**Hand-over note: welding-cell builder, after the visit**

The customer builds arc-welding cells and needs a six-axis welding robot arm on a free-standing base. It goes into their cells as a finished unit, and cells get rearranged, so a forklift must be able to move it. They expect to take 400 a year.

What it has to do:
- Carry 5 kg at the tool flange, centred up to 100 mm in front of it.
- Reach 1,423 mm from the first axis to the wrist centre.
- Weld on tables 850 mm high, torch pointing straight down, out to 1.2 m from the first axis. Their torch stands 430 mm beyond the flange.
- Axis speeds, base to flange: 156, 156, 227, 390, 390 and 858 °/s.
- Swing at least 280° about the base. The torch must turn without end.
- Repeat within ±0.1 mm.

What it has to fit:
- Tool flange to ISO 9409-1-63-4-M6.
- Their torch hose is 18 mm thick with 38 mm ends. Today it catches on fixtures beside the wrist, and that has to stop.
- The robot carries their wire feeder: body 230 × 120 × 140 mm, about 5.5 kg, four M6 threads underneath on 160 × 56 mm.
- Welding current 250 A at 60 % duty, plus shielding gas. Power source and drive cabinet stand apart.
- Two M20 floor anchors, 830 mm apart. The base must stay put in an emergency stop.
- Forks 150 × 50 mm at 410 mm centres. Total mass at most 500 kg.
- Floor space 1.1 × 1.1 m.

It works indoors among spatter and grinding dust. Their fitters want to do routine service and re-zero the axes on site.

Processes and suppliers are ours to choose.

The designer's answer:

**What the arm has to hold**

Two things in the brief shape this robot: a hose that may not hang beside the wrist, and a heavy stop on a base that stands on the floor. I start with the links. The shoulder sits 180 mm out and 400 mm up from the robot's foot, the link arm is 602 mm, the elbow offset 170 mm and the forearm 620 mm. The reach is 180 + 602 + √(620² + 170²) = 1,425 mm.

For the drives I need masses, which are estimates until the castings are weighed: link arm 20 kg, arm 20, fork 10, hand 3, feeder 5.5. With everything level, the static torque at the shoulder is 9.81 × (20×0.30 + 20×0.62 + 5.5×0.25 + 10×0.97 + 3×1.34 + 5×1.52) ≈ 400 N m. Dipping the forearm swings the elbow offset forward and adds some 20 N m. At the elbow it is then about 107 N m, and at A4 and A5, with the hand square to the forearm, 9.81 × (3×0.12 + 5×0.30) ≈ 18 N m.

**Where the hose goes**

An outside hose needs a free loop over the wrist. Even at a bend radius of eight diameters, an 18 mm hose stands 144 mm out, which is the snag the customer has now. So the hose runs straight through the forearm into the hand, in a clear bore of 40 mm that goes on through the flange. That leaves 1 mm around its 38 mm ends.

The usual place for the wrist motors is behind the elbow, with shafts nested inside the forearm. Round a 40 mm bore, two tubes with 3 mm walls and 2 mm gaps come to 60 mm outside. The input of the hollow A4 reducer is 47 mm inside, so that layout fails. Instead the A5 and A6 motors ride on the fork, one below the hose and one above it, and drive belts along the outside of each cheek. The price is that their cables cross A4 in a rolling loop, which limits A4 to ±165°.

On A6 I put the gears ahead of the reducer. The spur pair has 0.06 mm of play at 25 mm radius, and the bent torch's tip lies 47 mm off the axis. With the gears last, that alone would give 0.06 / 25 × 47 = 0.11 mm at the tip. A 30:1 strain wave reducer after them cuts it to 0.004 mm. The mitre gears and the 36:50 spur pair share one sealed grease room.

**Motors and reducers**

| Axis | Motor, N m | Ratio | Rated / peak, N m | Static need, N m | Motor speed, rpm |
|---|---|---|---|---|---|
| A1 | 5.7 | 121 | 550 / 1,400 | none, vertical axis | 3,146 |
| A2 | 5.7 | 121 | 550 / 1,400 | 420 | 3,146 |
| A3 | 2.4 | 105 | 167 / 410 | 107 | 3,973 |
| A4 | 0.64 | 50 × 44/24 | 45 / 135 | 18 | 5,958 |
| A5 | 0.64 | 80 | 34 / 74 | 18 | 5,200 |
| A6 | 0.64 | 30 × 50/36 | 15 / 25 | small | 5,958 |

A1 to A3 get cycloidal reducers and the wrist gets strain wave reducers. Each reducer's own bearings carry its joint. A5 also has a ball bearing in the opposite cheek, free to float. All motors have a resolver and a brake.

**Castings, sheet and plastic**

At 400 a year, sand casting suits the hollow bodies: base frame, column, link arm, arm housing, fork and swing housing, all in A356. It lets cores form the gear rooms and asks for draft and 3 mm of stock on machined faces. The link arm stands on the robot's right and the A2 motor on its left, so the shoulder needs only one hub. The drum round the base, the connector box and the feeder bracket are laser-cut sheet, rolled or bent. Only the belt covers are moulded, because one shape fits both sides and that makes 800 a year.

**A stand that must not rock**

On a low pallet the shoulder would be 500 mm above the floor. With the flange straight down over an 850 mm table, the wrist centre is at 1,480 mm, and the reach left is 180 + √(1,244² − 980²) ≈ 946 mm. That misses 1.2 m, and still does by some 27 mm with the flange tilted 22° so that the bent torch points straight down. A 600 mm pedestal lifts the shoulder to 1,100 mm and gives about 1,360 mm.

The pedestal is a 400 mm square tube with an 8 mm wall. Under 2,500 N m it tilts 2.5×10⁶ × 560 / (210,000 × 3.2×10⁸) ≈ 0.00002 rad, or 0.03 mm at 1.4 m. A 200 mm tube with the same wall would give about 0.25 mm.

The worst stop is with the arm stretched upward. A2's peak of 1,400 N m on roughly 38 kg m² gives 37 rad/s², and a sideways force of about 1,500 N at 1.1 m height. The floor sees 1,400 + 1,500 × 1.1 ≈ 3,050 N m. The unit's weight holds only 424 × 9.81 × 0.38 = 1,580 N m about the pallet's long edge, so the anchors are needed. They see about 2 kN each at worst. A 20 mm deck of 107 kg keeps weight low down and still leaves room under 500 kg.

Two tubes of 200 × 80 mm take the forks, with 20 mm spare on each side and 20 mm in height. They lie at ±205 mm from the pedestal's axis, so both forks carry nearly alike. Off centre, at −70 and +340 mm, one fork would carry about five sixths of the load, and so tall a unit could tip to that side. At both ends of the deck, plates beyond the tubes go down to the floor. Without them the unit would tip about a tube's edge, 305 mm out, and pull on each anchor with (3,050 − 1,270) / 0.305 / 2 ≈ 2,900 N. The robot must be folded and facing forward when it is moved.

**Lines across the joints**

Welding current and gas get a harness of their own, apart from the robot's cables. 250 A at 60 % equals 194 A without end, so three 25 mm² leads carry 65 A each and bend more easily than one thick lead. Both harnesses cross A1 in loops that roll inside the base drum at about 100 mm bend radius, 12 times the thickest robot cable. The A4 loop has only 50 mm, about 8 times its 6.1 mm motor cables. Outside, two conduits run in clamps along the link arm.

The feeder sits behind the elbow, in line with the bore, so the hose enters straight.

**Putting it together and keeping it going**

The pallet and pedestal are welded, and the pedestal's top is milled afterwards. The column takes the A1 reducer and the base frame is screwed on from below. Then follow the motors, link arm, arm housing, A4 drive, fork, hand, belts, feeder and torch. The harnesses go in before their clamps and covers close. The base is bolted down near the end, located by one round and one diamond pin.

For service, each wrist motor slides 4 mm in slots to tension or free its belt. Every axis has a sprung pin that a dial gauge pushes into a V-notch on the next link, so re-zeroing needs no fixture.

**Check against the brief**

- Payload: met on rated torque, with the mass estimates above. The tightest is A2, about 420 of 550 N m. That covers holding still; the mean torque over a working cycle has yet to be worked out.
- Reach: met, 1,425 mm for the bare arm. With the feeder on, software must keep A3 above −70°, 4.7° short of straight. That leaves 1,424 mm; a 600 mm link arm would leave 1,422 mm and miss by 1 mm.
- Table reach: met, more than 1,360 mm.
- Speeds: A5 stays well within its motor's rated speed, and A3 and A4 run right at theirs. A1 and A2 run 4 % above it, and A6 1 % when A5 moves at full speed too. To be tested, if the motors' speed curves allow it; otherwise these ratios must come down.
- Base swing: met, 310° for 280°.
- Endless torch: met. A6 has no stop and the hose ends in a swivel.
- Repeatability: to be tested. There are no encoders on the outputs.
- Flange and feeder threads: met, four M6 on a 63 mm circle and four on 160 × 56 mm.
- Hose: it runs inside the arm and between the fork's open cheeks, no longer beside the wrist. Whether it stays between them with A5 at ±140° is to be tested, as is its temperature at 194 A. Its bend radius there must first be checked against the hose maker's limit.
- Welding current: 65 A on each 25 mm² lead and 400 A connectors suit it. Heating in the conduits is to be tested. Gas has its own line, whose thinner hose has a 4 mm bore; its flow is to be measured. Power source and drive cabinet stand apart, as asked.
- Anchors: spacing met, holes 830 mm apart. The pull is an estimate, so staying put in an emergency stop is to be tested.
- Forks: met, and both carry nearly alike with the robot folded and facing forward.
- Mass: met, about 424 kg, partly estimated.
- Floor space: met, 910 × 900 mm over rail and tabs, within 1.1 × 1.1 m.
- Spatter and dust: the gear rooms and wrist motors are sealed. The ABS belt covers near the arc are to be tested; if they scorch, they need a metal shield.
- Service on site: met for belts and zeroing, but the torch hose runs through the A4 belt's loop and must be drawn out before that belt is changed. A1 to A3 have oil fillers and drains, A1's drain behind the right drum half.

The weak spots are mine to own. The feeder costs A3 much of its range, and A2 + A3 must also stay above −95°. The cable loops are tighter than cable makers advise, so they need a life test, and A4 needs cables rated for 8 diameters or a longer drum. After a full-speed blow the buffers are renewed, and on A4 the stop pin, its sleeve and the neck too. Whether that pin still stops the axis must be calculated before release. The robot doesn't hang level from its lifting eye alone and needs a three-leg tackle.

design.py (build123d, millimetres) builds the pieces and their assembly, and ends with product, the parts list, where each made piece names the folder of its shop programs. Its other words: bodies: what moves as one, the first standing still; joins: how the copies of a body hold; joints: a tree, each at 0 in the pose drawn; stops: copies that meet at the end of a range; couples: gears, screws, belts and cables; springs: their two ends; order: each copy with the way it comes from, and how far; show: about six seconds of the product at work; stands: false if it is held, hung or bolted down; mounted: what a wall, door or bench holds; yearly: how many are made in a year; spec: the ratings, loads, sizes and flows of such a product; drives: what moves each axis; tools: tool points with their payload; harnesses: wires and cables with their ends, holds and runs, cut to length. Part 1 of 5:

FILE: design.py
"""Six-axis arc welding robot with a hollow wrist, 5 kg payload and 1424 mm reach, on a pedestal and pallet."""

import math
from bisect import bisect
from collections import defaultdict
from contextlib import contextmanager
from functools import cache
from itertools import accumulate, pairwise
from typing import NamedTuple

from build123d import *


X, Y, Z = Vector(1, 0, 0), Vector(0, 1, 0), Vector(0, 0, 1)
PITCH = {3: 0.5, 4: 0.7, 5: 0.8, 6: 1, 8: 1.25, 10: 1.5, 12: 1.75, 16: 2}
DRILL_STEP = 0.05  # between stock drills
LEAD_IN = 0.5
EDGE_BREAK = 0.5  # on cut edges that a hand meets
STOCK = 3  # on cast faces that are machined
DRAFT = 1.5
LAND_CORNER = 10


class Seat(NamedTuple):
    """A round machined face or bore with its floor on a plane; mouth: the height of its lead-in."""
    at: Plane
    d: float
    high: float
    mouth: float = 0


class Land(NamedTuple):
    """A flat machined face on a plane."""
    at: Plane
    long: float
    wide: float
    high: float


class Holes(NamedTuple):
    """Like holes that go down from a plane: drill, tap, ream, or with a flat bottom spot or bore."""
    at: Plane
    points: list
    d: float
    deep: float
    kind: str = "drill"

    def places(self, down=0):
        return [self.at.location * Pos(x, y, -down) for x, y in self.points]


class Slots(NamedTuple):
    """Like slots that go down from a plane, with so much travel along its x."""
    at: Plane
    points: list
    d: float
    deep: float
    travel: float

    places = Holes.places


class Notch(NamedTuple):
    """A 90 degree zeroing notch along a plane's x."""
    at: Plane
    long: float


class Reducer(NamedTuple):
    """A reducer stands on z = 0, the face that bears on its housing, with its output toward +z."""
    flange_d: float
    flange: float
    pilot_d: float
    length: float
    output_d: float
    spigot_d: float
    case_screws: tuple  # thread, count, circle
    output_screws: tuple
    bore: float
    ratio: int


class Motor(NamedTuple):
    """A servo motor has its face on z = 0 and its shaft toward +z."""
    frame: float
    length: float
    pilot_d: float
    circle: float
    screw: int
    shaft_d: float
    shaft: float
    sockets: tuple  # size, mouth, the way that the plug comes out


def facing(origin, way, across=None):
    return Plane(origin, x_dir=across or (Y if abs(way.X) > 0.9 else X), z_dir=way)


def polar(radius, angle):
    return radius * math.cos(math.radians(angle)), radius * math.sin(math.radians(angle))


def ring(count, circle, start=None):
    start = 180 / count if start is None else start
    return [polar(circle / 2, start + 360 * k / count) for k in range(count)]


def grid(long, wide):
    return [(i * long / 2, j * wide / 2) for i, j in ((1, 1), (-1, 1), (-1, -1), (1, -1))]


def pair(long, wide=0):
    return [(-long / 2, -wide / 2), (long / 2, wide / 2)]


def sleeve(bore, outside, low, high, edge=0):
    """The profile of a ring or rod, with its outer edges broken."""
    r, rim = bore / 2, outside / 2
    return [(r, low), *([(rim - edge, low), (rim, low + edge), (rim, high - edge), (rim - edge, high)] if edge else [(rim, low), (rim, high)]), (r, high)]


def spot_faces(holes, d, high):
    return Holes(holes.at.offset(high), holes.points, d, high, "spot")


def with_face(holes, d, high):
    return spot_faces(holes, d, high), holes


MIDDLE = [(0, 0)]

# ---- Axes. In each link's frame x points forward and y to the robot's left.
SHOULDER_OUT, SHOULDER_UP, LINK, ELBOW_OFFSET, FOREARM, HAND = 180, 400, 602, 170, 620, 200
POSE = {"A1": 17, "A2": -52, "A3": 47, "A4": -22, "A5": 85, "A6": 20}  # from link arm upright, arm level
TRAVEL = {"A1": (-155, 155), "A2": (-90, 155), "A3": (-200, 80), "A4": (-165, 165), "A5": (-140, 140)}  # A6 is endless

# ---- Zeroing. A dial gauge pushes each cartridge's pin across the joint gap; it sinks deepest into the next link's notch with the axis at 0.
GAUGE_STUD, GAUGE_HIGH, GAUGE_FLATS, GAUGE_BORE = 8, 18, 15, 3
GAUGE_REACH, GAUGE_GAP, NOTCH_DEEP, GAUGE_TIP = 14, 1.5, 2, 0.3  # from seat and from pin to the notched face
GAUGE_SPRING, GAUGE_CLIP = (5.5, 0.5, 14, 20), (2.3, 6, 0.6)  # outside, wire, fitted, free; groove, outside, thick
GAUGE_WELL = Holes(Plane.XY.offset(GAUGE_HIGH), MIDDLE, 6.5, 16, "spot")
GAUGE_GROOVES = (-GAUGE_STUD - GAUGE_CLIP[2], GAUGE_HIGH - GAUGE_WELL.deep + GAUGE_SPRING[2])


def gauge_thread(notched):
    """The through thread of a cartridge over a notched face."""
    return Holes(notched.offset(GAUGE_REACH), MIDDLE, 8, GAUGE_REACH + 3, "tap")


# ---- End stops. A1, A2 and A3 bring up to 250, 165 and 75 J, which crush a buffer by some 60 %; it is renewed after such a blow.
BUFFERS = {"Buffer": (30, 30, 8), "Elbow buffer": (30, 20, 8)}  # across, high, thread
BUFFER_STUD, OVERRUN = 10, 2  # degrees from the end of a range to its stop
STOP_PINS = {"A4": (10, 35, 16), "A5": (12, 60, 30)}  # dowel across and long, its sleeve across
STOP_SLEEVE = 20
PIN_PRESS = {"aluminium": 0.02, "steel": 0.01}  # a through hole that alone holds its m6 pin is reamed so much under size


def stop_face(angle, offset, *radii):
    """Points of the face that meets a buffer squarely; the buffer stands so far ahead of a radius at this angle."""
    return [tuple(a + b for a, b in zip(polar(radius, angle), polar(offset, angle + 90))) for radius in radii]


# ---- Pallet and pedestal
PLATE, THIN_PLATE = 20, 10
DECK, DECK_CORNER = (900, 760), 2
FORK_TUBE, FORK_TUBE_WALL, FORK_TUBE_X = (200, 80), 5, (-205, 205)
APRON_X = ((FORK_TUBE_X[0] + FORK_TUBE[0] / 2, FORK_TUBE_X[1] - FORK_TUBE[0] / 2), (-DECK[0] / 2, FORK_TUBE_X[0] - FORK_TUBE[0] / 2),
           (FORK_TUBE_X[1] + FORK_TUBE[0] / 2, DECK[0] / 2))  # between the tubes, and at both ends of the deck
RAIL = (780, 110)
ANCHOR_TAB, ANCHOR_HOLE = (100, 70), 22
PEDESTAL, PEDESTAL_WALL, PEDESTAL_HIGH = 400, 8, 600  # wall
PEDESTAL_FOOT, PEDESTAL_TOP, PEDESTAL_VENT = (580, 500), 440, 120  # vent
TOP_STOCK = 2  # milled off after welding, which leaves the robot's seat flat within 0.2
DECK_TOP = FORK_TUBE[1] + PLATE
FOOT_BOLTS, DECK_HOLES = grid(510, 430), grid(750, 660)
BASE_BOLTS, BASE_DOWELS, DOWEL_DEEP = grid(270, 270), pair(292, -212), 15
BASE_PIN, BASE_PIN_PRESS, BASE_PIN_PLAY = (12, 30), 0.02, 0.01  # across, long; the shank is p6 and the head g6
DIAMOND_PLAY, DIAMOND_LAND, DIAMOND_WIDE = 0.07, 2, 9  # the second pin bears only across the line between the two
ON_PLATE = Plane.XY.offset(PLATE)
DECK_THREADS = Holes(ON_PLATE, FOOT_BOLTS, 16, PLATE + 4, "tap")
TOP_CUTS = [Holes(ON_PLATE, BASE_BOLTS, 16, PLATE + 4, "tap"), Holes(ON_PLATE, BASE_DOWELS, BASE_PIN[0], DOWEL_DEEP)]  # dowel holes H7, blind

# ---- Bought drives
BIG_REDUCER = Reducer(190, 30, 160, 65, 150, 70, (8, 16, 175), (10, 12, 108), 38, 121)
ELBOW_REDUCER = Reducer(145, 24, 124, 55, 116, 50, (6, 16, 135), (8, 12, 80), 32, 105)
HOLLOW_REDUCER = Reducer(142, 16, 118, 28, 110, 56, (5, 12, 130), (5, 8, 92), 53.2, 50)
WRIST_REDUCER = Reducer(90, 8, 72, 31, 50, 18, (4, 8, 81), (5, 6, 32), 10.2, 80)
HAND_REDUCER = Reducer(97, 8, 78, 11, 70, 52, (4, 8, 88), (4, 8, 61), 43, 30)
PILOT, SPIGOT = 10, 4  # lengths on case and output
OUTPUT_DRAIN = Holes(Plane.XY.offset(BIG_REDUCER.length + SPIGOT), MIDDLE, 10, 16, "spot")
BIG_MOTOR = Motor(110, 185, 95, 130, 8, 22, 50, ((23, (75, -30, -118), -Y), (17, (75, -30, -163), -Y)))
ELBOW_MOTOR = Motor(90, 180, 80, 100, 6, 19, 40, ((23, (65, 14, -136), Z), (17, (65, -16, -136), Z)))
SMALL_MOTOR = Motor(60, 104, 50, 70, 5, 10, 35, ((17, (4, -11, -115), -X), (12, (4, 11, -115), -X)))
MOTOR_FLANGE, MOTOR_PILOT = 12, 6
MOTOR_SEALS = {"Main": (BIG_MOTOR.shaft_d, 35, 7), "Elbow": (ELBOW_MOTOR.shaft_d, 32, 7)}  # DIN 3760 form A, with the lip toward the reducer's oil
SMALL_MOTOR_THREADS = Holes(Plane.XY, ring(4, SMALL_MOTOR.circle), SMALL_MOTOR.screw, MOTOR_FLANGE, "tap")
PLUGS = {23: (27, 56), 17: (21, 46), 12: (15, 40)}  # across, long
PLUG_THREAD = 8
CORD, CORD_GROOVE = 2, (1.6, 2.6)
PASSAGE = 40  # through arm and wrist, for the torch hose with its 38 mm ends

# ---- Belts, HTD 5M, 9 wide
BELT_PITCH, BELT_WIDE, BELT_BACK, PITCH_LINE = 5, 9, 1.7, 0.57
SMALL_TEETH, LARGE_TEETH = 24, 44
PULLEY_RIM, PULLEY_LONG = 1.5, 12
GROOVE_R, GROOVE_DEEP, GROOVE_FLARE, GROOVE_TIP = 1.65, 2.2, 6, 0.5
SET_SCREW_Z, FLAT = 6.5, 0.5
KEY, KEY_PROUD, KEYWAY = (3, 10), 1.2, 1.4  # DIN 6885 A 3 x 3 x 10
A4_CENTRES, WRIST_CENTRES = 68.1, 310  # belts of 310 and 740
BELT_TRAVEL, SLOT_WASHER = 4, 1  # each motor is drawn along its slots with a spring balance, and then screwed tight

# ---- Conduit clamps: the thick conduit carries the welding lines, the thin one the robot's cables
CONDUITS, CONDUIT_X = (24, 21.8), (-20, 22)  # the beds squeeze their bundles by 0.5
CLAMP, CLAMP_SCREWS, CLAMP_EAR, CLAMP_WALL, BED_FLARE = (104, 20, 20), [(-46.5, 0), (42.5, 0)], 10.5, 3, 1.5
LOOP_CLAMP, LOOP_CLAMP_SCREWS, LOOPS, LOOP_X = (58, 24, 16), [(4, -6), (4, 6)], (26.5, 19), (-13.25, 17.5)  # robot's cables inside, welding lines outside
LOOP_RADIUS, LOOP_FIXED, LOOP_MOVING = 124.3, 125, 115
LINER_R, LINER_TURN, LINER_THICK = (95, 150), (-118, 134), 2  # the loops glide on it
CLIP_D, CLIP_WIDE, CLIP_TAB, TIE_AT = 13, 12, 13, (13.7, 0, 8.7)

# ---- Base frame
FOOT, FOOT_THICK, FOOT_CORNER = 324, 22, 30
BASE_TOP, BASE_LID = 190, 20
PORTAL_X, PORTAL_WIDE, PORTAL_TOP = (-212, -150), 180, 186
DRUM_R, DRUM_SHEET, DRUM_Z, DRUM_BEND, DRUM_FLAT, DRUM_END = 160, 2.5, (23, 226), 3, 4, -174
BOX_X, BOX_Z, BOX_SHEET = (-300, -177), (18, 178), 2
PORTAL_SCREW_Z, DRUM_SCREW_X, BOX_SCREW_X = (45, 160), -163, -188
LID, LID_X, LID_SCREWS, LID_RISE = (100, 26), -253, [(-30, -17), (30, -17)], 5.5
GASKET = 5  # foam under each lid, squeezed to 3.5 on the box's edges and the portal's ledge
BOARD, BOARD_HOLES, BOARD_AT, STANDOFF = (112, 100), grid(102, 90), (29, 122), 8
BOARD_THICK, BUS_HEADER, RESOLVER_HEADERS = 1.6, (-44, 31), [(x, y) for y in (-18, -43) for x in (-34, -6, 22)]
MOTOR_SOCKET_AT, DATA_SOCKET_AT = (-56, 77), (-56, 154)
MOTOR_SOCKET, MOTOR_SOCKET_WINDOW, MOTOR_SOCKET_SCREWS = (43, 113, 28), (35, 82), grid(32, 103)  # heavy-duty housing, size 16 B
HOOD_THREADS = Holes(Plane.XY.offset(MOTOR_SOCKET[2]), pair(0, 103), 4, 10, "spot")
DATA_SOCKET_SCREWS, DATA_SOCKET, SUPPLY_PLUG = grid(24, 24), 22, 108
CURRENT_INLET, GAS_INLET = ((20, 42), 24, 55), ((62, 42), 12, 34)  # place, thread, length behind the panel's face
SHIELD_Y, SHIELD_Z, SHIELD_LONG = (-6, 82), (22, 67), 72  # steel between the welding inlet and the board
BOX_PANEL = facing((BOX_X[0], 0, 0), X)
LID_PLACES = [Pos(LID_X, 0, z) * Rot(turn, 0, 0) for z, turn in ((BOX_Z[0] - LID_RISE, 180), (BOX_Z[1] + LID_RISE, 0))]
CLINCH_NUTS = {3: (4.2, 6.3, 1.5), 4: (5.4, 7.9, 2)}  # shank, body, high
LID_THREADS = [[Holes(Plane(place * Rot(0, 0, turn) * Plane.XZ.offset(PORTAL_WIDE / 2 + BOX_SHEET).location), LID_SCREWS, 4, BOX_SHEET + 2, "tap") for turn in (0, 180)] for place in LID_PLACES]
SOCKET_THREADS = [Holes(facing((BOX_X[0], *at), -X), points, d, BOX_SHEET + 2, "tap") for at, points, d in ((MOTOR_SOCKET_AT, MOTOR_SOCKET_SCREWS, 4), (DATA_SOCKET_AT, DATA_SOCKET_SCREWS, 3))]
STANDOFF_HOLES = Holes(facing((BOX_X[0], *BOARD_AT), -X), BOARD_HOLES, 4.2, BOX_SHEET + 1)
BOX_NUTS = [*LID_THREADS[0], *LID_THREADS[1], *SOCKET_THREADS]
BOX_CUTS = [*(nuts._replace(d=CLINCH_NUTS[nuts.d][0], kind="drill") for nuts in BOX_NUTS), STANDOFF_HOLES]
ON_BASE, UNDER_BASE = Plane.XY.offset(BASE_TOP), facing((0, 0, 0), -Z)
PORTAL_SIDES = [facing((0, s * PORTAL_WIDE / 2, 0), Y * s) for s in (1, -1)]
DRUM_THREADS, BOX_THREADS = ([Holes(p, [(x, z * p.y_dir.Z) for z in PORTAL_SCREW_Z], 6, 10, "tap") for p in PORTAL_SIDES] for x in (DRUM_SCREW_X, BOX_SCREW_X))
DRUM_GAP, DRUM_TOE = 0.1, (6, 31)  # degrees at the front seam; angle and height of the screws beside it
DRUM_TOE_THREADS = [Holes(facing((*polar(DRUM_R, s * DRUM_TOE[0]), DRUM_TOE[1]), Vector(polar(1, s * DRUM_TOE[0])), Z), MIDDLE, 4, 11, "tap") for s in (1, -1)]
BASE_BOLT_SEATS = Holes(Plane.XY.offset(FOOT_THICK + 1), BASE_BOLTS, 34, 10, "spot")  # the drum halves pass over the heads
BASE_SCREW_SEATS = Holes(UNDER_BASE.offset(BASE_LID + 6 - BASE_TOP), ring(*BIG_REDUCER.output_screws[1:]), 18, 6, "spot")
BASE_CLAMP = Holes(facing((*polar(LOOP_RADIUS, LOOP_FIXED), FOOT_THICK), Z, Vector(polar(1, LOOP_FIXED))), LOOP_CLAMP_SCREWS, 5, 13, "tap")
LINER_THREADS = Holes(Plane.XY.offset(FOOT_THICK), [polar(r, LINER_TURN[0] + 4) for r in (105, 140)], 4, 9, "tap")
EARTH_THREAD = Holes(facing((-85, -85, FOOT_THICK + 5), Z), MIDDLE, 5, 12, "tap")
SUMP, SUMP_SEAL = Holes(ON_BASE.offset(-SPIGOT - 1), MIDDLE, 25, 12, "spot"), 1.5  # under the A1 reducer; depth of its O-ring's seat
BASE_OIL = Holes(facing((0, -76, BASE_TOP - 13), -Y), MIDDLE, 10, 13, "tap")  # A1 drain, behind the right drum half
STOP_RADIUS, STOP_POST_TOP = 183, 230
A1_NOTCH = Notch(facing((-STOP_RADIUS, 0, STOP_POST_TOP), Z), 12)
BASE_CUTS = [
    Land(UNDER_BASE.shift_origin((-20, 0, 0)), 400, 350, 8),
    BASE_SCREW_SEATS,
    Holes(UNDER_BASE, BASE_BOLTS, 17.5, FOOT_THICK + 1),
    Holes(UNDER_BASE, [(x, way * y) for x, y in BASE_DOWELS for way in (-1, 1)], 12, FOOT_THICK + 1, "ream"),
    Seat(ON_BASE, 170, 6),
    Seat(ON_BASE.offset(-SUMP_SEAL), BIG_REDUCER.spigot_d + 2 * CORD_GROOVE[1], SUMP_SEAL), Seat(SUMP.at, BIG_REDUCER.spigot_d, SPIGOT + 1 - SUMP_SEAL, SPIGOT + 1 - SUMP_SEAL), SUMP,
    *with_face(BASE_OIL, 18, 4), Holes(BASE_OIL.at, MIDDLE, 7, 68),
    Land(A1_NOTCH.at, 70, 80, 6), A1_NOTCH,
    *(Land(facing((LID_X + LID[0] / 2 - 11, 0, z), Z * way), 24, PORTAL_WIDE + 40, 24) for z, way in zip(BOX_Z, (-1, 1))),
    Holes(ON_BASE, BASE_SCREW_SEATS.points, 11, BASE_LID + 1),
    BASE_BOLT_SEATS,
    BASE_CLAMP, LINER_THREADS,
    *with_face(EARTH_THREAD, 24, 4),
    *(Land(p.shift_origin((-180, p.origin.Y, 106)), 92, 166, 8) for p in PORTAL_SIDES),
    *(Land(p.shift_origin((-200, p.origin.Y, 15)), 52, 56, 8) for p in PORTAL_SIDES),
    *DRUM_THREADS, *BOX_THREADS,
]

# ---- Rotating column
DISC_R, DISC_Z = 165, (232, 270)
A1_FACE = BASE_TOP + BIG_REDUCER.length
LINK_FACE = -105  # y of both output faces that carry the link arm
A2_FACE = LINK_FACE + BIG_REDUCER.length
GEAR_WALL = 35  # from a reducer's face to its motor's
SHOULDER_R, WELL_R, RECESS_R = 112, 80, 90
COLUMN_ROWS = [(262, -128, 128, -122, 158, (1.8, 2.1), 0), (290, -114, 114, -112, 186, (1.6, 2.1), 0), (325, -100, 100, -100, 226, (1.5, 2.1), 0),
               (360, -85, 85, -66, 244, (1.5, 2.1), 14), (400, -70, 70, -6, 250, (1.6, 2.1), 50), (450, -48, 48, 62, 240, (1.9, 2.1), 112),
               (496, -26, 26, 128, 208, (2.1, 2.1), 160)]  # up, across, forward
COLUMN_PADS = [(166, 0, 262, 76, 76), (-176, 0, 247, 40, 28), (152, -98, 268, 98, 32), (60, -90, 348, 80, 42), (0, 158, 264, 56, 34), (0, -158, 264, 56, 34)]  # top and size: A1 lug and gauge, both A2 stops, two for transport
TRANSPORT_THREADS = [Holes(facing((0, s * 173, 247), Y * s), pair(28), 10, 13, "tap") for s in (1, -1)]
A1_SEAT, A2_SEAT = facing((0, 0, A1_FACE), -Z), facing((SHOULDER_OUT, A2_FACE, SHOULDER_UP), -Y)
A1_MOTOR_SEAT, A2_MOTOR_SEAT = Plane.XY.offset(A1_FACE + GEAR_WALL), facing((SHOULDER_OUT, A2_FACE + GEAR_WALL, SHOULDER_UP), Y)
STOP_LUG, STOP_POCKET = (32, 44, 48), 8  # the pocket's walls take the blow
STOP_LUG_THREADS = Holes(facing((STOP_RADIUS, 0, DISC_Z[0] + STOP_POCKET), -Z), pair(15), 8, 25, "tap")
A1_BUFFERS = [Holes(facing((0, s * STOP_LUG[1] / 2, -33), Y * s), MIDDLE, 8, BUFFER_STUD + 2, "tap") for s in (1, -1)]
STOP_LUG_SEATS = Holes(facing((0, 0, -STOP_LUG[2]), -Z), STOP_LUG_THREADS.points, 14, 8, "spot")
STOP_LUG_CUTS = [STOP_LUG_SEATS, Holes(STOP_LUG_SEATS.at, STOP_LUG_SEATS.points, 9, STOP_LUG[2] + 0.5), *A1_BUFFERS]
A1_GAUGE = gauge_thread(A1_NOTCH.at)
A2_GAUGE, A3_GAUGE, NOTCH_Y = (-90, -66), (86, 44), LINK_FACE + 1  # x and z from their axes
A2_NOTCH = Notch(facing((SHOULDER_OUT + A2_GAUGE[0], NOTCH_Y, SHOULDER_UP + A2_GAUGE[1]), -Y, Vector(A2_GAUGE[0], 0, A2_GAUGE[1])), 8)
COLUMN_EARTH = Holes(facing((-108, -92, DISC_Z[1]), Z), MIDDLE, 5, 11, "tap")
COLUMN_CLAMP = Holes(facing((*polar(LOOP_RADIUS, LOOP_MOVING), A1_FACE), -Z, Vector(polar(1, LOOP_MOVING))), LOOP_CLAMP_SCREWS, 5, 10, "tap")
CABLE_SLOT = (126, 46, 142, 56)  # radius, width, from, degrees
BRACKET_THREADS = Holes(facing((-55, -130, DISC_Z[1]), Z), [(-14, 7), (14, -5)], 8, 18, "tap")
BRACKET_CLAMP = Holes(facing((0, -66, THIN_PLATE), Z, Y), CLAMP_SCREWS, 6, THIN_PLATE + 2, "tap")
EYE_SHANK = 20.5  # DIN 580 M12
EYE_THREAD = Holes(facing((SHOULDER_OUT, 0, SHOULDER_UP + SHOULDER_R + 8), Z), MIDDLE, 12, EYE_SHANK + 3, "tap")
COLUMN_OIL = [Holes(A1_MOTOR_SEAT, pair(132), 10, 26, "tap"), Holes(A2_MOTOR_SEAT, pair(0, 138), 10, 26, "tap")]  # filler and vent of A1; filler and drain of A2


def reducer_seat(at, unit, high, room=4, run_out=2):
    """The face, pilot bore and threads that take a reducer's case."""
    thread, count, circle = unit.case_screws
    return [Seat(at, unit.flange_d + room, high), Seat(at.offset(-PILOT - 2), unit.pilot_d, PILOT + 2, PILOT + 2), Holes(at, ring(count, circle), thread, 2 * thread + run_out, "tap")]


def motor_seat(at, unit, deep):
    """The pilot bore and threads that take a motor."""
    return [Seat(at.offset(-deep), unit.pilot_d, deep, deep), Holes(at, ring(4, unit.circle), unit.screw, 15, "tap")]


COLUMN_CUTS = [
    Land(facing((0, 0, DISC_Z[0]), -Z), 440, 380, 6),
    *reducer_seat(A1_SEAT, BIG_REDUCER, A1_FACE - DISC_Z[0], room=118),
    COLUMN_CLAMP, Land(Plane(STOP_LUG_THREADS.at.location * Pos(6, 0)), STOP_LUG[0] + 32, STOP_LUG[1], STOP_POCKET), STOP_LUG_THREADS,
    spot_faces(A1_GAUGE, 20, 4), A1_GAUGE._replace(at=facing((-STOP_RADIUS, 0, DISC_Z[0]), -Z), deep=20), *with_face(COLUMN_EARTH, 24, 8),
    Seat(A1_MOTOR_SEAT, 2 * WELL_R - 6, 8), *motor_seat(A1_MOTOR_SEAT, BIG_MOTOR, GEAR_WALL - PILOT),
    Land(BRACKET_THREADS.at.shift_origin((-55, -142, DISC_Z[1])), 60, 72, 32), BRACKET_THREADS,
    *with_face(EYE_THREAD, 40, 8),
    *reducer_seat(A2_SEAT, BIG_REDUCER, 40),
    Seat(A2_MOTOR_SEAT, 2 * RECESS_R - 16, 8), *motor_seat(A2_MOTOR_SEAT, BIG_MOTOR, GEAR_WALL - PILOT),
    *COLUMN_OIL,
    Land(facing((92, NOTCH_Y, 322), -Y), 60, 72, 12), A2_NOTCH,
    Land(facing((38, -104, 345), Z), 48, 38, 45),  # rear A2 stop
    *(cut for holes in TRANSPORT_THREADS for cut in (Land(holes.at, 80, 56, 6), holes)),
]

# ---- Link arm, along z from the shoulder
HUB_R, LINK_WALL, HUB_FLOOR = (90, 70), 9, 18  # wall and floor
LINK_ROWS = [(0, -170, -107, -90, 90, 6, 0), (60, -189, -108, -85, 85, 6, 0), (140, -219, -124, -72, 72, 5, 0), (230, -244, -138, -64, 64, 5, 0),
             (320, -249, -143, -60, 60, 5, 0), (410, -236, -138, -56, 56, 5, 0), (490, -205, -123, -56, 56, 5, 0), (550, -179, -109, -65, 65, 6, 0),
             (LINK, -163, -107, -70, 70, 6, 0)]  # up, across, forward
CHANNEL_ROWS = [(100, -250, -207, -24, 24, 2.5, 0), (160, -275, -218, -36, 36, 2.5, 0), (240, -288, -234, -42, 42, 2.5, 0), (320, -290, -237, -42, 42, 2.5, 0),
                (400, -282, -228, -38, 38, 2.5, 0), (460, -268, -211, -32, 32, 2.5, 0), (520, -240, -196, -22, 22, 2.5, 0)]
HUB_POCKET, HUB_COVER, HUB_COVER_Y, HUB_SLANT, COVER_SHEET = (128, 97), (156, 121), (-170, -163), 17, 2
HUB_FACES = [facing((0, LINK_FACE, z), Y) for z in (0, LINK)]
HUB_SCREW_SEATS = [Holes(facing((0, LINK_FACE - HUB_FLOOR - 5, z), -Y), ring(*u.output_screws[1:]), d, 5, "spot") for z, u, d in ((0, BIG_REDUCER, 18), (LINK, ELBOW_REDUCER, 15))]
HUB_COVER_THREADS = [Holes(facing((0, y, z), Vector(0, *polar(-1, s * HUB_SLANT))), grid(*polar(d - 10, 25)), 4, 8, "tap") for y, z, s, d in zip(HUB_COVER_Y, (0, LINK), (1, -1), HUB_COVER)]
LINK_CLAMPS = [Holes(facing((0, -250, z), -Y, -X), CLAMP_SCREWS, 6, 14, "tap") for z in (285, 350)]
LINK_LUGS = ((140, -101, 40), (LINK - 90, -91, 24))  # z and y of the buffers, and the lug's width between them
LINK_BUFFERS = [[Holes(facing((s * wide / 2, y, z), X * s), MIDDLE, 8, BUFFER_STUD + 3, "tap") for s in (1, -1)] for z, y, wide in LINK_LUGS]
A2_STOP, A3_STOP = (wide / 2 + high for (_, _, wide), (_, high, _) in zip(LINK_LUGS, BUFFERS.values()))
LINK_GAUGES = [gauge_thread(facing((x, NOTCH_Y, hub + z), -Y)) for hub, (x, z) in ((0, A2_GAUGE), (LINK, A3_GAUGE))]
LINK_EARTH = Holes(facing((0, -228, 430), -Y), MIDDLE, 5, 11, "tap")
LINK_SPARE = Holes(facing((0, -204, 100), Vector(0, *polar(-1, 21))), grid(64, 14), 5, 9, "tap")  # for the user's fittings
LINK_CUTS = [
    *(cut for at, unit, seats, r in zip(HUB_FACES, (BIG_REDUCER, ELBOW_REDUCER), HUB_SCREW_SEATS, HUB_R) for cut in (
        Seat(at, 2 * r, 8), Seat(at.offset(-HUB_FLOOR - 5), unit.spigot_d, HUB_FLOOR + 5, HUB_FLOOR + 5),
        Holes(at, seats.points, unit.output_screws[0] + 1, HUB_FLOOR + 4), seats)),
    *(cut for holes in LINK_CLAMPS for cut in (Land(holes.at, 130, 40, 8), holes)),
    *(cut for lug in LINK_BUFFERS for holes in lug for cut in with_face(holes, 34, 5)),
    *(cut for holes in (*LINK_GAUGES, LINK_EARTH) for cut in with_face(holes, 25, 5)),
]

# ---- Arm housing, about the elbow
A3_FACE, A3_MOTOR_FACE, ELBOW_R = LINK_FACE + ELBOW_REDUCER.length, -12, 82
NOSE, NOSE_R, ARM_WALL = 100, 88.5, 7  # wall
ARM_ROWS = [(-146, 74, 100, -12, 12, 2.5, 0), (-138, 58, 124, -36, 36, 3, 0), (-112, 50, 158, -52, 52, 3, 0), (-60, 49, 204, -62, 62, 3, 0), (10, 49, 241, -74, 74, 2.7, 0),
            (60, 56, 255, -85, 85, 2.3, 0), (NOSE + STOCK, 76, 259, -89, 89, 2.05, 0)]  # forward, up, across
A3_SEAT, A3_MOTOR_SEAT = facing((0, A3_FACE, 0), -Y), facing((0, A3_MOTOR_FACE, 0), Y)
ON_NOSE = facing((NOSE, 0, ELBOW_OFFSET), X)
A4_SEAT = ON_NOSE.offset(-HOLLOW_REDUCER.length)
A4_PULLEY_X, A4_MOTOR_Z, HOSE_WAY = 36, ELBOW_OFFSET - A4_CENTRES, 44
HOSE_SLEEVE_X, HOSE_SLEEVE_WALL = (-116, 10), (HOSE_WAY - PASSAGE) / 2  # the A4 belt slips out between sleeve and hose guide
A4_MOTOR_X = A4_PULLEY_X + PULLEY_LONG - SMALL_MOTOR.shaft
HATCH, HATCH_RIM, HATCH_Y = [(-114, 65), (52, 65), (52, 156), (-76, 156), (-114, 126)], 12, 84
HATCH_THREADS = Holes(facing((0, HATCH_Y, 0), Y), [(-120, -78), (-30, -59), (58, -82), (58, -142), (-30, -162), (-99, -146)], 4, 9, "tap")
GROMMET_AT, GROMMET_D, GROMMET_OVAL = (-102, -A4_MOTOR_Z), (7.5, 10, 15), 6  # slit, in a notch that is open to the cover's rear edge
A4_BRACKET, A4_BRACKET_FOOT = (12, 64, 64), -32  # thick, high, long
A4_BRACKET_THREADS = Holes(facing((A4_MOTOR_X + A4_BRACKET[0] / 2, A4_BRACKET_FOOT, A4_MOTOR_Z), Y), [(11.5, -13), (11.5, 13)], 5, 12, "tap")
A4_INPUT = (47, 53)  # bore, outside
ON_A4_BRACKET = facing((A4_BRACKET[0], 0, 0), X)
A4_MOTOR_HOLES = Holes(ON_A4_BRACKET, ring(4, SMALL_MOTOR.circle), 5.5, A4_BRACKET[0] + 1)
A4_BRACKET_CUTS = [Seat(facing(ON_A4_BRACKET.offset(0.5).origin, -X), SMALL_MOTOR.pilot_d + 0.1, A4_BRACKET[0] + 0.5), spot_faces(A4_MOTOR_HOLES._replace(points=A4_MOTOR_HOLES.points[1:3]), 10, 13), A4_MOTOR_HOLES,
                   Slots(facing((A4_BRACKET[0] / 2, A4_BRACKET_FOOT, 0), -Y, -Z), [point[::-1] for point in A4_BRACKET_THREADS.points], 6, 10.5, BELT_TRAVEL)]
ARM_CLAMP = Holes(facing((NOSE, -91, 79), X, Z), CLAMP_SCREWS, 6, 14, "tap")
A4_DRUM_LONG, A4_DRUM_WALL, A4_DRUM_FLOOR = 116, 4, 3
A4_LID_Z, A4_LID_TURN, A4_LID_SCREW_TURN, A4_LID_SCREWS = (8, 108), 72, 66, pair(56)  # closes the hand hole to the cable loop
A4_LID_THREADS = [Holes(facing((*polar(NOSE_R, turn), A4_DRUM_LONG / 2), Vector(polar(1, turn)), Z), A4_LID_SCREWS, 4, A4_DRUM_WALL + 2, "tap") for turn in (A4_LID_SCREW_TURN, -A4_LID_SCREW_TURN)]
A4_DRUM_CUTS = [Land(facing((45, 0, A4_DRUM_LONG / 2), X), 180, 80, 50), Land(facing((-22, -77, 19), -X), 50, 29, 70)]  # hand hole, and the wrist cables' way in
A4_DRUM_THREADS = Holes(ON_NOSE, ring(4, 160, -50), 4, 10, "tap")
A4_DRUM_HOLES = Holes(facing((0, 0, 0), -Z), [(x, -y) for x, y in A4_DRUM_THREADS.points], 4.5, A4_DRUM_FLOOR + 1)
A4_GAUGE_TURN = 30
A4_GAUGE = polar(NOSE_R - 2.5, A4_GAUGE_TURN)
A4_NOTCH = Notch(facing((*A4_GAUGE, A4_DRUM_LONG), Z, Vector(A4_GAUGE)), 12)
A4_STOP_TURN, A4_STOP_R, A4_STOP_Z = 15, (46, 58, 84), (A4_DRUM_FLOOR, 18, 33)  # the neck's pin at A4 = 0; the tooth opposite it and its foot
A4_STOP_SCREWS, A4_STOP_DOWELS = ([polar(78, way * turn) for way in (1, -1)] for turn in (6, 14))
A4_STOP_SEAT = Plane(ON_NOSE.location * Rot(0, 0, A4_STOP_TURN + 180))
A4_STOP_THREADS, A4_STOP_PINS = Holes(A4_STOP_SEAT, A4_STOP_SCREWS, 5, 14, "tap"), Holes(A4_STOP_SEAT, A4_STOP_DOWELS, 6, 10, "ream")  # the dowels also clock the drum
A4_DOWEL_SLIP = 6.05  # the m6 dowels are tight in the housing alone; drum and stop slide over both
A4_STOP_CUTS = [Land(facing((A4_STOP_R[1] - 12, 0, A4_STOP_Z[1]), -Z), 24, 60, A4_STOP_Z[1]), Holes(facing((0, 0, A4_DRUM_FLOOR), -Z), A4_STOP_SCREWS, 5.5, 31),
                Holes(facing((0, 0, A4_DRUM_FLOOR), -Z), A4_STOP_DOWELS, A4_DOWEL_SLIP, 13, "ream")]
A4_DRUM_STOP_HOLES = [Holes(facing((0, 0, 0), -Z, Vector(polar(-1, A4_STOP_TURN))), points, d, A4_DRUM_FLOOR + 1, kind) for points, d, kind in ((A4_STOP_SCREWS, 5.5, "drill"), (A4_STOP_DOWELS, A4_DOWEL_SLIP, "ream"))]
FEEDER, FEEDER_X = (230, 120, 140), -236
FEEDER_SCREWS, SHELF_SHEET, SHELF_X, SHELF_WIDE = grid(160, 56), 4, (-470, -108), 100
SHELF_TIE = (-330, 80)  # hole for a cable tie
FEEDER_NOSE, FEEDER_SOCKET, VALVE_BOX, FEEDER_KNOB = 30, (38, -36), (58, 58, 76), (52, 12)
FEEDER_UNIT_THREADS = [Holes(facing((-FEEDER[0] / 2, 0, -FEEDER[2] / 2), -Z), FEEDER_SCREWS, 6, 20, "spot"), Holes(Plane.YZ.offset(-6), grid(98, 118), 4, 8, "spot"),
                       Holes(facing((-FEEDER[0] - VALVE_BOX[0] / 2, 0, 4 - FEEDER[2] / 2), -Z), [(14, 14)], 12, 12, "spot"), Holes(facing((-FEEDER[0] / 2, -FEEDER[1] / 2, 0), -Y), MIDDLE, 6, 12, "spot"),
                       Holes(facing((-FEEDER[0] - VALVE_BOX[0], 0, -5), -X), MIDDLE, 12, 12, "spot")]  # foot, front, gas, knob, wire
FEEDER_CURRENT = Holes(FEEDER_UNIT_THREADS[2].at, [(-11, -11)], 13, 26, "spot")  # insulated twist-lock socket, EN 60974-12
SHELF_HOLES = Holes(facing((FEEDER_X - FEEDER[0] / 2, 0, ELBOW_OFFSET - FEEDER[2] / 2 - SHELF_SHEET), -Z), FEEDER_SCREWS, 6.6, SHELF_SHEET + 1)
FEEDER_THREADS = [Holes(facing((-124, s * SHELF_WIDE / 2, 29), Y * s), pair(0, 20), 8, 18, "tap") for s in (1, -1)]
ARM_OIL, ARM_DRAIN = Holes(facing((ELBOW_R - 3, -30, 0), X), MIDDLE, 10, 13, "tap"), Holes(A3_MOTOR_SEAT, [(0, 55)], 10, 29, "tap")
ARM_EARTH = Holes(facing((58, A3_MOTOR_FACE, -30), Y), MIDDLE, 5, 11, "tap")
A3_NOTCH = Notch(facing((A3_GAUGE[0], NOTCH_Y, A3_GAUGE[1]), -Y, Vector(A3_GAUGE[0], 0, A3_GAUGE[1])), 8)
ARM_CUTS = [
    Land(facing((80, NOTCH_Y, 75), -Y), 70, 140, 6), A3_NOTCH,
    *reducer_seat(A3_SEAT, ELBOW_REDUCER, 24, run_out=4),  # the two top holes go through into the dry motor room, and their screws close them
    Land(A3_MOTOR_SEAT.shift_origin((0, A3_MOTOR_FACE, -20)), 160, 133, 6), *motor_seat(A3_MOTOR_SEAT, ELBOW_MOTOR, 10), ARM_DRAIN, ARM_EARTH,
    Land(facing((-30, HATCH_Y, 103), Y), 210, 140, 8), HATCH_THREADS,
    Land(Plane(A4_BRACKET_THREADS.at.location * Pos(8, 0)), 44, 72, 12), A4_BRACKET_THREADS,
    *(cut for holes in FEEDER_THREADS for cut in (Land(holes.at.shift_origin(holes.at.origin - Z * 3), 48, 48, 8), holes)),
    Land(ON_NOSE.shift_origin((NOSE, -8, 140)), 220, 260, 8),
    *reducer_seat(A4_SEAT, HOLLOW_REDUCER, HOLLOW_REDUCER.length, room=2),
    A4_DRUM_THREADS, A4_STOP_THREADS, A4_STOP_PINS, ARM_CLAMP,
    Seat(facing((-58, 0, ELBOW_OFFSET), -X), HOSE_WAY + 0.2, 68),
    *with_face(ARM_OIL, 18, 16), Holes(ARM_OIL.at, MIDDLE, 6, 46),
]

# ---- Fork, about the wrist centre. Its two sides are alike, half a turn apart about x.
FORK_ROOT, FORK_REAR_WALL, FORK_CROTCH, CHEEK_Y = -402, 14, -252, (65, 87)
FORK_ROWS = [(FORK_ROOT - 5, -84, 84, -86, 86, 2.1, 0), (-370, -84, 84, -90, 90, 2.8, 0), (-320, -84, 84, -93, 93, 3.6, 0), (-275, -83, 83, -91, 91, 3.6, 0),
             (-258, -78, 78, -85, 85, 3.4, 0), (-246, -64, 64, -70, 70, 3, 0)]
WRIST_MOTOR_Z = 51
WRIST_MOTOR_X = -math.sqrt(WRIST_CENTRES ** 2 - WRIST_MOTOR_Z ** 2)
COVER_CORNERS = [(-392, -4, 42), (-250, -6, 300), (-115, -14, 150), (-35, -48, 100), (48, -48, 47), (48, 48, 47), (-110, 50, 250), (-250, 84, 200), (-392, 84, 42)]  # x, z, radius
COVER_HIGH, COVER_WALL, COVER_EDGE, COVER_BOSS, CHEEK_RIM = 21, 2.5, 7, 10, 2
COVER_SCREWS = [(-372, 50), (-213, 34), (-62, 10)]
SIDES = (Location(), Rot(180, 0, 0))  # right, left
ON_CHEEKS = [Plane(side * facing((0, -CHEEK_Y[1], 0), -Y).location) for side in SIDES]
COVER_THREADS = [Holes(p, COVER_SCREWS, 5, 12, "tap") for p in ON_CHEEKS]
AT_MOTORS = [Plane(p.location * Pos(WRIST_MOTOR_X, WRIST_MOTOR_Z)) for p in ON_CHEEKS]
CHEEK = CHEEK_Y[1] - CHEEK_Y[0]
MOTOR_SCREW_SEATS = [Slots(p, ring(4, SMALL_MOTOR.circle), 11, 11, BELT_TRAVEL) for p in AT_MOTORS]
MOTOR_WAY = SMALL_MOTOR.pilot_d + 0.1  # the slot that guides the pilot
BEHIND_FORK = facing((FORK_ROOT, 0, 0), -X)
NECK_D, NECK_BORE, NECK_FLANGE, NECK_PILOT = 70, PASSAGE, 10, 3
NECK_LONG = FOREARM + FORK_ROOT - NOSE + NECK_PILOT
NECK_SCREWS = (8, 55)
NECK_CUTS = [Holes(Plane.XY.offset(NECK_LONG).rotated((0, 0, -A4_STOP_TURN)), ring(*NECK_SCREWS), 6, 12, "tap"), Holes(facing((0, 0, 0), -Z), ring(*HOLLOW_REDUCER.output_screws[1:]), 5.5, NECK_FLANGE + 1),
             Holes(facing((NECK_D / 2, 0, 26), X), MIDDLE, STOP_PINS["A4"][0] - PIN_PRESS["aluminium"], 17, "ream")]
BACK_FACES = [(Seat(facing((FORK_ROOT + FORK_REAR_WALL, 0, 0), X), 68, 6), NECK_BORE),
              *((Seat(facing(p.offset(-CHEEK).origin, -p.z_dir), 83, 6), MOTOR_WAY) for p in AT_MOTORS)]  # face, and the bore that it surrounds
EAR_Y, A5_BOSS = (24, 44), (57, 50)
A5_SEAT = facing((0, EAR_Y[1] + WRIST_REDUCER.length, 0), Y)
A5_THREADS = Holes(A5_SEAT, ring(*WRIST_REDUCER.case_screws[1:]), 4, 10, "tap")
SUPPORT_BEARING, SHAFT_BEARING, PINION_BEARING = (25, 47, 12), (10, 19, 5), (10, 26, 8)  # 6005, 6800, 6000
RING_PRESS, RING_PLAY, RING_FLOAT = 0.01, 0.02, 0.5  # inner rings are pressed on, so the 10 mm bearings have C3 clearance; outer rings slide in their seats
SUPPORT_SEAT = SUPPORT_BEARING[2] + 2 * RING_FLOAT
RETAINER, RETAINER_THREADS = (43, 68), Holes(ON_CHEEKS[0], ring(3, 58, -10), 4, 8, "tap")
FORK_CLIP_ANGLE = 45
FORK_CLIP = Holes(BEHIND_FORK, [polar(54, FORK_CLIP_ANGLE)], 4, 9, "tap")
FORK_SLOT = Land(Plane(BEHIND_FORK.location * Rot(0, 0, 17) * Pos(0, 60, -18)), 64, 26, 18)
A5_NOTCH = Notch(facing((68, EAR_Y[1], 0), Y), 6)
FORK_GAUGES = [gauge_thread(facing((NOSE + A4_DRUM_LONG - FOREARM, *A4_GAUGE), X)), gauge_thread(A5_NOTCH.at)]
A5_STOP = Holes(facing((-80, CHEEK_Y[1], 0), Y), MIDDLE, STOP_PINS["A5"][0] - PIN_PRESS["aluminium"], CHEEK_Y[1] - A5_BOSS[1] + 1, "ream")  # the hand's ear meets its pin both ways
FORK_EARTH = Holes(facing((-330, 75, 12), Z), MIDDLE, 5, 11, "tap")
FORK_CUTS = [
    Seat(BEHIND_FORK, 190, 9), Seat(BEHIND_FORK.offset(-NECK_PILOT), NECK_D, NECK_PILOT, NECK_PILOT), Seat(BEHIND_FORK.offset(-20), NECK_BORE, 17, 17),
    Holes(BEHIND_FORK.offset(-NECK_PILOT), ring(*NECK_SCREWS), 6.6, 16), FORK_CLIP, FORK_SLOT,
    *(cut for cheek, motor, seats, threads in zip(ON_CHEEKS, AT_MOTORS, MOTOR_SCREW_SEATS, COVER_THREADS) for cut in (
        Land(Plane(cheek.location * Pos(-170, 16)), 470, 160, 8), Slots(motor, MIDDLE, MOTOR_WAY, CHEEK + 5, BELT_TRAVEL), seats,
        Slots(motor.offset(-seats.deep), seats.points, 6, CHEEK - seats.deep + 3, BELT_TRAVEL), threads)),
    Seat(ON_CHEEKS[0].offset(-SUPPORT_SEAT), SUPPORT_BEARING[1] + RING_PLAY, SUPPORT_SEAT, SUPPORT_SEAT), Seat(ON_CHEEKS[0].offset(-CHEEK - 2), RETAINER[0], 12), RETAINER_THREADS,
    Seat(A5_SEAT, WRIST_REDUCER.flange_d + 1, 12), Seat(A5_SEAT.offset(-28), WRIST_REDUCER.pilot_d, 28, 28), A5_THREADS,
    Land(facing(FORK_GAUGES[0].at.origin + Vector(13, -11, 0), Y), 26, 44, 30), FORK_GAUGES[0]._replace(at=BEHIND_FORK.shift_origin((FORK_ROOT, *A4_GAUGE))),
    *with_face(FORK_GAUGES[1], 18, 4), A5_STOP, *with_face(FORK_EARTH, 18, 2),
]

# ---- Hand, along x from the wrist centre
# Mitre and spur gears run ahead of the reducer, which divides their play by 30. They share one sealed room, which is filled with grease from plug to plug.
BARREL_X, BARREL_R = (100, 160), 50
MODULE, PINION_TEETH, WHEEL_TEETH, MITRE_TEETH, BACKLASH = 1, 36, 50, 20, 0.03
TRAIN_Y = -MODULE * (PINION_TEETH + WHEEL_TEETH) / 2
WHEEL_X, PINION_X, PINION_BEARING_X, GEAR_ROOM_X = (110, 117), (109, 118), (22, 119.5), (108, 127.5)
GENERATOR_X, GENERATOR_D, WHEEL_HUB = (120, 152), 56, (47, 129)
WHEEL_PIN = Holes(facing((GENERATOR_D / 2, 0, 124), X), MIDDLE, 3 - PIN_PRESS["steel"], 8, "ream")
A6_OUTPUT_X, A6_SPIGOT, CAP_X = BARREL_X[1] + HAND_REDUCER.length, 2, BARREL_X[1] + HAND_REDUCER.flange
TUBE_D, TUBE_X = 42, (102, 179)
GEAR_SHAFT, WAVE_SPRING = 8, (22, 25.6, 0.3, 2)  # bore, outside, strip, fitted
MITRE_BACK, MITRE_HUB_R, MITRE_SCREW_Z = 20, 8, 16  # from the apex
MITRE_THREAD = Holes(facing((MITRE_HUB_R, 0, MITRE_SCREW_Z), X), MIDDLE, 4, 5, "spot")
CAP_THICK, LIP_SEAL, SHAFT_SEAL = 14, (TUBE_D, HAND_REDUCER.spigot_d, 4), (10, 17, 3)
FLANGE_D, FLANGE_THICK = 80, 17  # ISO 9409-1-63-4-M6
BEVEL_CASE_Y, BEVEL_CASE_R, BEVEL_FLANGE, BEVEL_SPIGOT = (TRAIN_Y - 20, TRAIN_Y + 20), 24, (10, 76), (39, 5)
TRUNNION_FLANGE, TRUNNION_PILOT, CROSS_BEARING_Z = (40, 4), (25, 3), (2, 19)
ON_BARREL, BEHIND_BARREL, BEHIND_PINION = facing((BARREL_X[1], 0, 0), X), facing((BARREL_X[0], 0, 0), -X), facing((BARREL_X[0], TRAIN_Y, 0), -X)
ON_EAR = facing((0, EAR_Y[1], 0), Y)
EAR_SCREW_SEATS = Holes(facing((0, EAR_Y[0] - 1, 0), -Y), ring(*WRIST_REDUCER.output_screws[1:]), 10, 9, "spot")
CAP_THREADS, CAP_PIN = Holes(ON_BARREL, ring(*HAND_REDUCER.case_screws[1:]), 4, 10, "tap"), Holes(ON_BARREL, [(0, HAND_REDUCER.case_screws[2] / 2)], 4, 8, "ream")
SWIVEL_STAY = Holes(facing((99, 37, 0), Y), MIDDLE, 4, 19, "tap")
BEVEL_CASE_THREADS, BEVEL_CASE_PIN = Holes(BEHIND_PINION, [(4, -30.5), (4, 30.5)], 6, 12, "tap"), Holes(BEHIND_PINION, [(-10, 30)], 6, 8, "ream")  # spigot and dowel put the trunnion on A5
HAND_GREASE = Holes(facing((117, BARREL_R - 2, 0), Y), MIDDLE, 10, 21, "tap")
HOSE_D = 18


def barrel_bore(d, floor, mouth):
    return Seat(facing((floor, 0, 0), X), d, mouth - floor, mouth - floor)

SWING_CUTS = [
    Seat(ON_BARREL, 130, 6), barrel_bore(HAND_REDUCER.pilot_d, GEAR_ROOM_X[1], BARREL_X[1]), barrel_bore(GENERATOR_D + 4, *GEAR_ROOM_X),
    barrel_bore(TUBE_D + 0.1, TUBE_X[0], GEAR_ROOM_X[0]), Seat(facing((80, 0, 0), X), PASSAGE, TUBE_X[0] - 80), CAP_THREADS, CAP_PIN,
    Land(BEHIND_BARREL.shift_origin((BARREL_X[0], -33, 0)), 78, 120, 6), BEVEL_CASE_THREADS, BEVEL_CASE_PIN,
    Seat(BEHIND_PINION.offset(-19), BEVEL_SPIGOT[0], 19, 19), Holes(BEHIND_PINION.offset(-19), MIDDLE, 16, 6.5, "spot"), Holes(BEHIND_PINION.offset(-19), MIDDLE, SHAFT_BEARING[1] + RING_PLAY, 5.5, "bore"),
    Seat(ON_EAR, 152, 6), A5_NOTCH, Holes(ON_EAR, MIDDLE, WRIST_REDUCER.spigot_d, 22, "ream"), Holes(ON_EAR, EAR_SCREW_SEATS.points, 5.5, 22),
    *with_face(HAND_GREASE, 18, 4), *with_face(SWIVEL_STAY, 8, 14), EAR_SCREW_SEATS,
]
ON_BEVEL_CASE, BEVEL_CASE_FOOT = facing((0, BEVEL_CASE_Y[0], 0), -Y), facing((BARREL_X[0], TRAIN_Y, 0), X)
ON_BEVEL_SPIGOT = BEVEL_CASE_FOOT.offset(BEVEL_SPIGOT[1])
TRUNNION_THREADS = Holes(ON_BEVEL_CASE, ring(4, 34), 3, 7, "tap")
BEVEL_GREASE = Holes(facing((2 - BEVEL_CASE_R, TRAIN_Y, 0), -X), MIDDLE, 10, 17, "tap")
BEVEL_CASE_CUTS = [
    Holes(ON_BEVEL_SPIGOT, MIDDLE, 23, 113), Holes(ON_BEVEL_SPIGOT, MIDDLE, PINION_BEARING[1] + RING_PLAY, ON_BEVEL_SPIGOT.origin.X - PINION_BEARING_X[0] + WAVE_SPRING[3], "bore"),
    Holes(BEVEL_CASE_FOOT, BEVEL_CASE_THREADS.points, 6.6, BEVEL_FLANGE[0] + 4), Holes(BEVEL_CASE_FOOT, [(y, -z) for y, z in BEVEL_CASE_PIN.points], BEVEL_CASE_PIN.d, BEVEL_FLANGE[0] + 2, "ream"),
    Holes(BEHIND_PINION.offset(BEVEL_FLANGE[0] + 9), BEVEL_CASE_THREADS.points, 11, 9, "spot"),
    Seat(ON_BEVEL_CASE.offset(-20), TRUNNION_PILOT[0], 20, 20), TRUNNION_THREADS, *with_face(BEVEL_GREASE, 16, 3),
]
TRUNNION_HOLES = Holes(Plane.XY.offset(TRUNNION_FLANGE[1]), TRUNNION_THREADS.points, 3.4, 5)
A6_THREADS = Holes(Plane.XY.offset(A6_OUTPUT_X), ring(*HAND_REDUCER.output_screws[1:]), 4, 9, "spot")
A6_NOTCH = Notch(facing((HAND_REDUCER.output_d / 2, 0, A6_OUTPUT_X + 2), X, Z), 10)
HAND_GAUGE = gauge_thread(facing((HAND_REDUCER.output_d / 2, 0, CAP_THICK / 2), X, Z))
CAP_CUTS = [Holes(Plane.XY.offset(CAP_THICK), CAP_THREADS.points, 8, 5, "spot"), Holes(Plane.XY.offset(CAP_THICK - 5), CAP_THREADS.points, 4.5, CAP_THICK - 4),
            Holes(Plane.XY.offset(CAP_THICK), CAP_PIN.points, CAP_PIN.d, CAP_THICK + 1, "ream"), *with_face(HAND_GAUGE, 22, 1)]
ON_FLANGE = Plane.XY.offset(HAND)
TOOL_THREADS, TOOL_PIN = Holes(ON_FLANGE, ring(4, 63), 6, 10, "tap"), Holes(ON_FLANGE, [(31.5, 0)], 6, 8, "ream")
FLANGE_CUTS = [Holes(ON_FLANGE, A6_THREADS.points, 7.5, 11, "spot"), Holes(ON_FLANGE.offset(-11), A6_THREADS.points, 4.5, 19), TOOL_THREADS, TOOL_PIN, A6_NOTCH]

# ---- Torch, along z from the flange
TORCH_MOUNT, SHOCK_SENSOR, NECK_NUT, NECK_STRAIGHT, NECK_BEND, NECK_TUBE, NOZZLE = 22, 108, 160, 295, (100, 22), 16, (21, 72)

# ---- Turned profiles (radius, height)
NECK = [(28, 0.5), (28.5, 0), (54.5, 0), (55, 0.5), (55, NECK_FLANGE - 0.5), (54.5, NECK_FLANGE), (NECK_D / 2 + 2, NECK_FLANGE), (NECK_D / 2 - 0.02, NECK_FLANGE + 2), (NECK_D / 2 - 0.02, NECK_LONG - 0.5),
        (NECK_D / 2 - 0.5, NECK_LONG), (NECK_BORE / 2 + 0.5, NECK_LONG), (NECK_BORE / 2, NECK_LONG - 0.5), (NECK_BORE / 2, SPIGOT + 1), (28, SPIGOT + 1)]
HOSE_GUIDE = [(21, -88), (22, -88), (22, -17), *((A4_INPUT[0] / 2 - 0.02, z) for z in (-15, 0)), (27, 0), (27, 1), (21, 1), (PASSAGE / 2, -3), (PASSAGE / 2, -84)]
A4_DRUM = [(HOLLOW_REDUCER.flange_d / 2 + 2, 0), (NOSE_R, 0), (NOSE_R, A4_DRUM_LONG - 1), (NOSE_R - 1, A4_DRUM_LONG), (NOSE_R - A4_DRUM_WALL, A4_DRUM_LONG), (NOSE_R - A4_DRUM_WALL, A4_DRUM_FLOOR),
           (HOLLOW_REDUCER.flange_d / 2 + 2, A4_DRUM_FLOOR)]
TRUNNION_SEAT, JOURNAL, MITRE_SEAT = (SHAFT_BEARING[1] + RING_PLAY) / 2, (SHAFT_BEARING[0] + RING_PRESS) / 2, GEAR_SHAFT / 2 - 0.01
TRUNNION_JOURNAL, WHEEL_SEAT = (SUPPORT_BEARING[0] + RING_PRESS) / 2, WHEEL_HUB[0] / 2 - 0.01
TRUNNION = [(TRUNNION_SEAT, -2.6), (9.9, -3), (12, -3), (12.48, -2.5), (12.48, 0), (20, 0), (20, TRUNNION_FLANGE[1]), (14, TRUNNION_FLANGE[1]), (14, 12 - RING_FLOAT),
            *((TRUNNION_JOURNAL, z) for z in (12 - RING_FLOAT, 23.5)), (12, 24), (9.9, 24), (TRUNNION_SEAT, 23.6), (TRUNNION_SEAT, CROSS_BEARING_Z[1]),
            (SHAFT_SEAL[1] / 2, CROSS_BEARING_Z[1]), *((r, CROSS_BEARING_Z[0] + SHAFT_BEARING[2]) for r in (SHAFT_SEAL[1] / 2, TRUNNION_SEAT))]
CROSS_SHAFT = [(0, -12), (3.5, -12), (MITRE_SEAT, -11), (MITRE_SEAT, 0), (6.25, 0), (6.25, CROSS_BEARING_Z[0]), (JOURNAL, CROSS_BEARING_Z[0]), (JOURNAL, 24), (4.99, 24.1), (4.99, 36.5), (4.5, 37), (0, 37)]
CROSS_KEYWAY = Slots(facing((SHAFT_BEARING[0] / 2, 0, 31), X, Z), MIDDLE, KEY[0] - 0.02, KEY[0] - KEY_PROUD, KEY[1] - KEY[0] + 0.1)  # P9
MITRE_FLAT = (-7, -1)  # for the set screw, from the gear's back
PINION = [(0, 8), (3.5, 8), (MITRE_SEAT, 9), (MITRE_SEAT, MITRE_BACK), (JOURNAL, MITRE_BACK), *((r, PINION_BEARING_X[0] + PINION_BEARING[2]) for r in (JOURNAL, 7)), *((r, PINION_BEARING_X[0] + PINION_BEARING[2] + RING_FLOAT) for r in (7.3, 9)), (9, PINION_X[0] - 1), (10, PINION_X[0]),
          *((MODULE * (PINION_TEETH / 2 + 1), x) for x in PINION_X), (6.25, PINION_X[1]), (6.25, PINION_BEARING_X[1]), (JOURNAL, PINION_BEARING_X[1]), (JOURNAL, 124), (4.5, 124.5), (0, 124.5)]
WHEEL = [(HAND_REDUCER.bore / 2, WHEEL_X[0]), *((MODULE * (WHEEL_TEETH / 2 + 1), x) for x in WHEEL_X), (WHEEL_SEAT, WHEEL_X[1]), (WHEEL_SEAT, WHEEL_HUB[1] - 0.5),
         (WHEEL_HUB[0] / 2 - 0.5, WHEEL_HUB[1]), (HAND_REDUCER.bore / 2, WHEEL_HUB[1])]
CAP = [(HAND_REDUCER.pilot_d / 2, 0.5), (HAND_REDUCER.pilot_d / 2 + 0.5, 0), (BARREL_R - 0.5, 0), (BARREL_R - 0.5, CAP_THICK - 0.5), (BARREL_R - 1, CAP_THICK), (HAND_REDUCER.output_d / 2 + 0.5, CAP_THICK),
       (HAND_REDUCER.output_d / 2 + 0.5, A6_SPIGOT + 0.3), (HAND_REDUCER.pilot_d / 2, A6_SPIGOT + 0.3)]
TOOL_FLANGE = [(LIP_SEAL[1] / 2, A6_OUTPUT_X + 0.5), (LIP_SEAL[1] / 2 + 0.5, A6_OUTPUT_X), (HAND_REDUCER.output_d / 2 - 0.5, A6_OUTPUT_X), (HAND_REDUCER.output_d / 2, A6_OUTPUT_X + 0.5),
               (HAND_REDUCER.output_d / 2, HAND - FLANGE_THICK), (FLANGE_D / 2, HAND - FLANGE_THICK), (FLANGE_D / 2, HAND - 0.5), (FLANGE_D / 2 - 0.5, HAND), (PASSAGE / 2 + 0.5, HAND), (PASSAGE / 2, HAND - 0.5),
               (PASSAGE / 2, TUBE_X[1] + 1), (TUBE_D / 2 + 1, TUBE_X[1] + 1), *((r, A6_OUTPUT_X + A6_SPIGOT + LIP_SEAL[2] + 0.5) for r in (TUBE_D / 2 + 1, LIP_SEAL[1] / 2))]
GAUGE = [(GAUGE_BORE / 2, -GAUGE_STUD), (3.2, -GAUGE_STUD), (4, 0.8 - GAUGE_STUD), (4, -2), (3.1, -2), (3.1, 0), (8.5, 0), (8.5, 6), (7, 6), (7, GAUGE_HIGH - 1), (6, GAUGE_HIGH), (GAUGE_BORE / 2, GAUGE_HIGH)]
GAUGE_PIN_R, GAUGE_PIN_Z = GAUGE_BORE / 2 - 0.015, (GAUGE_GAP - GAUGE_REACH, GAUGE_HIGH + 0.5)
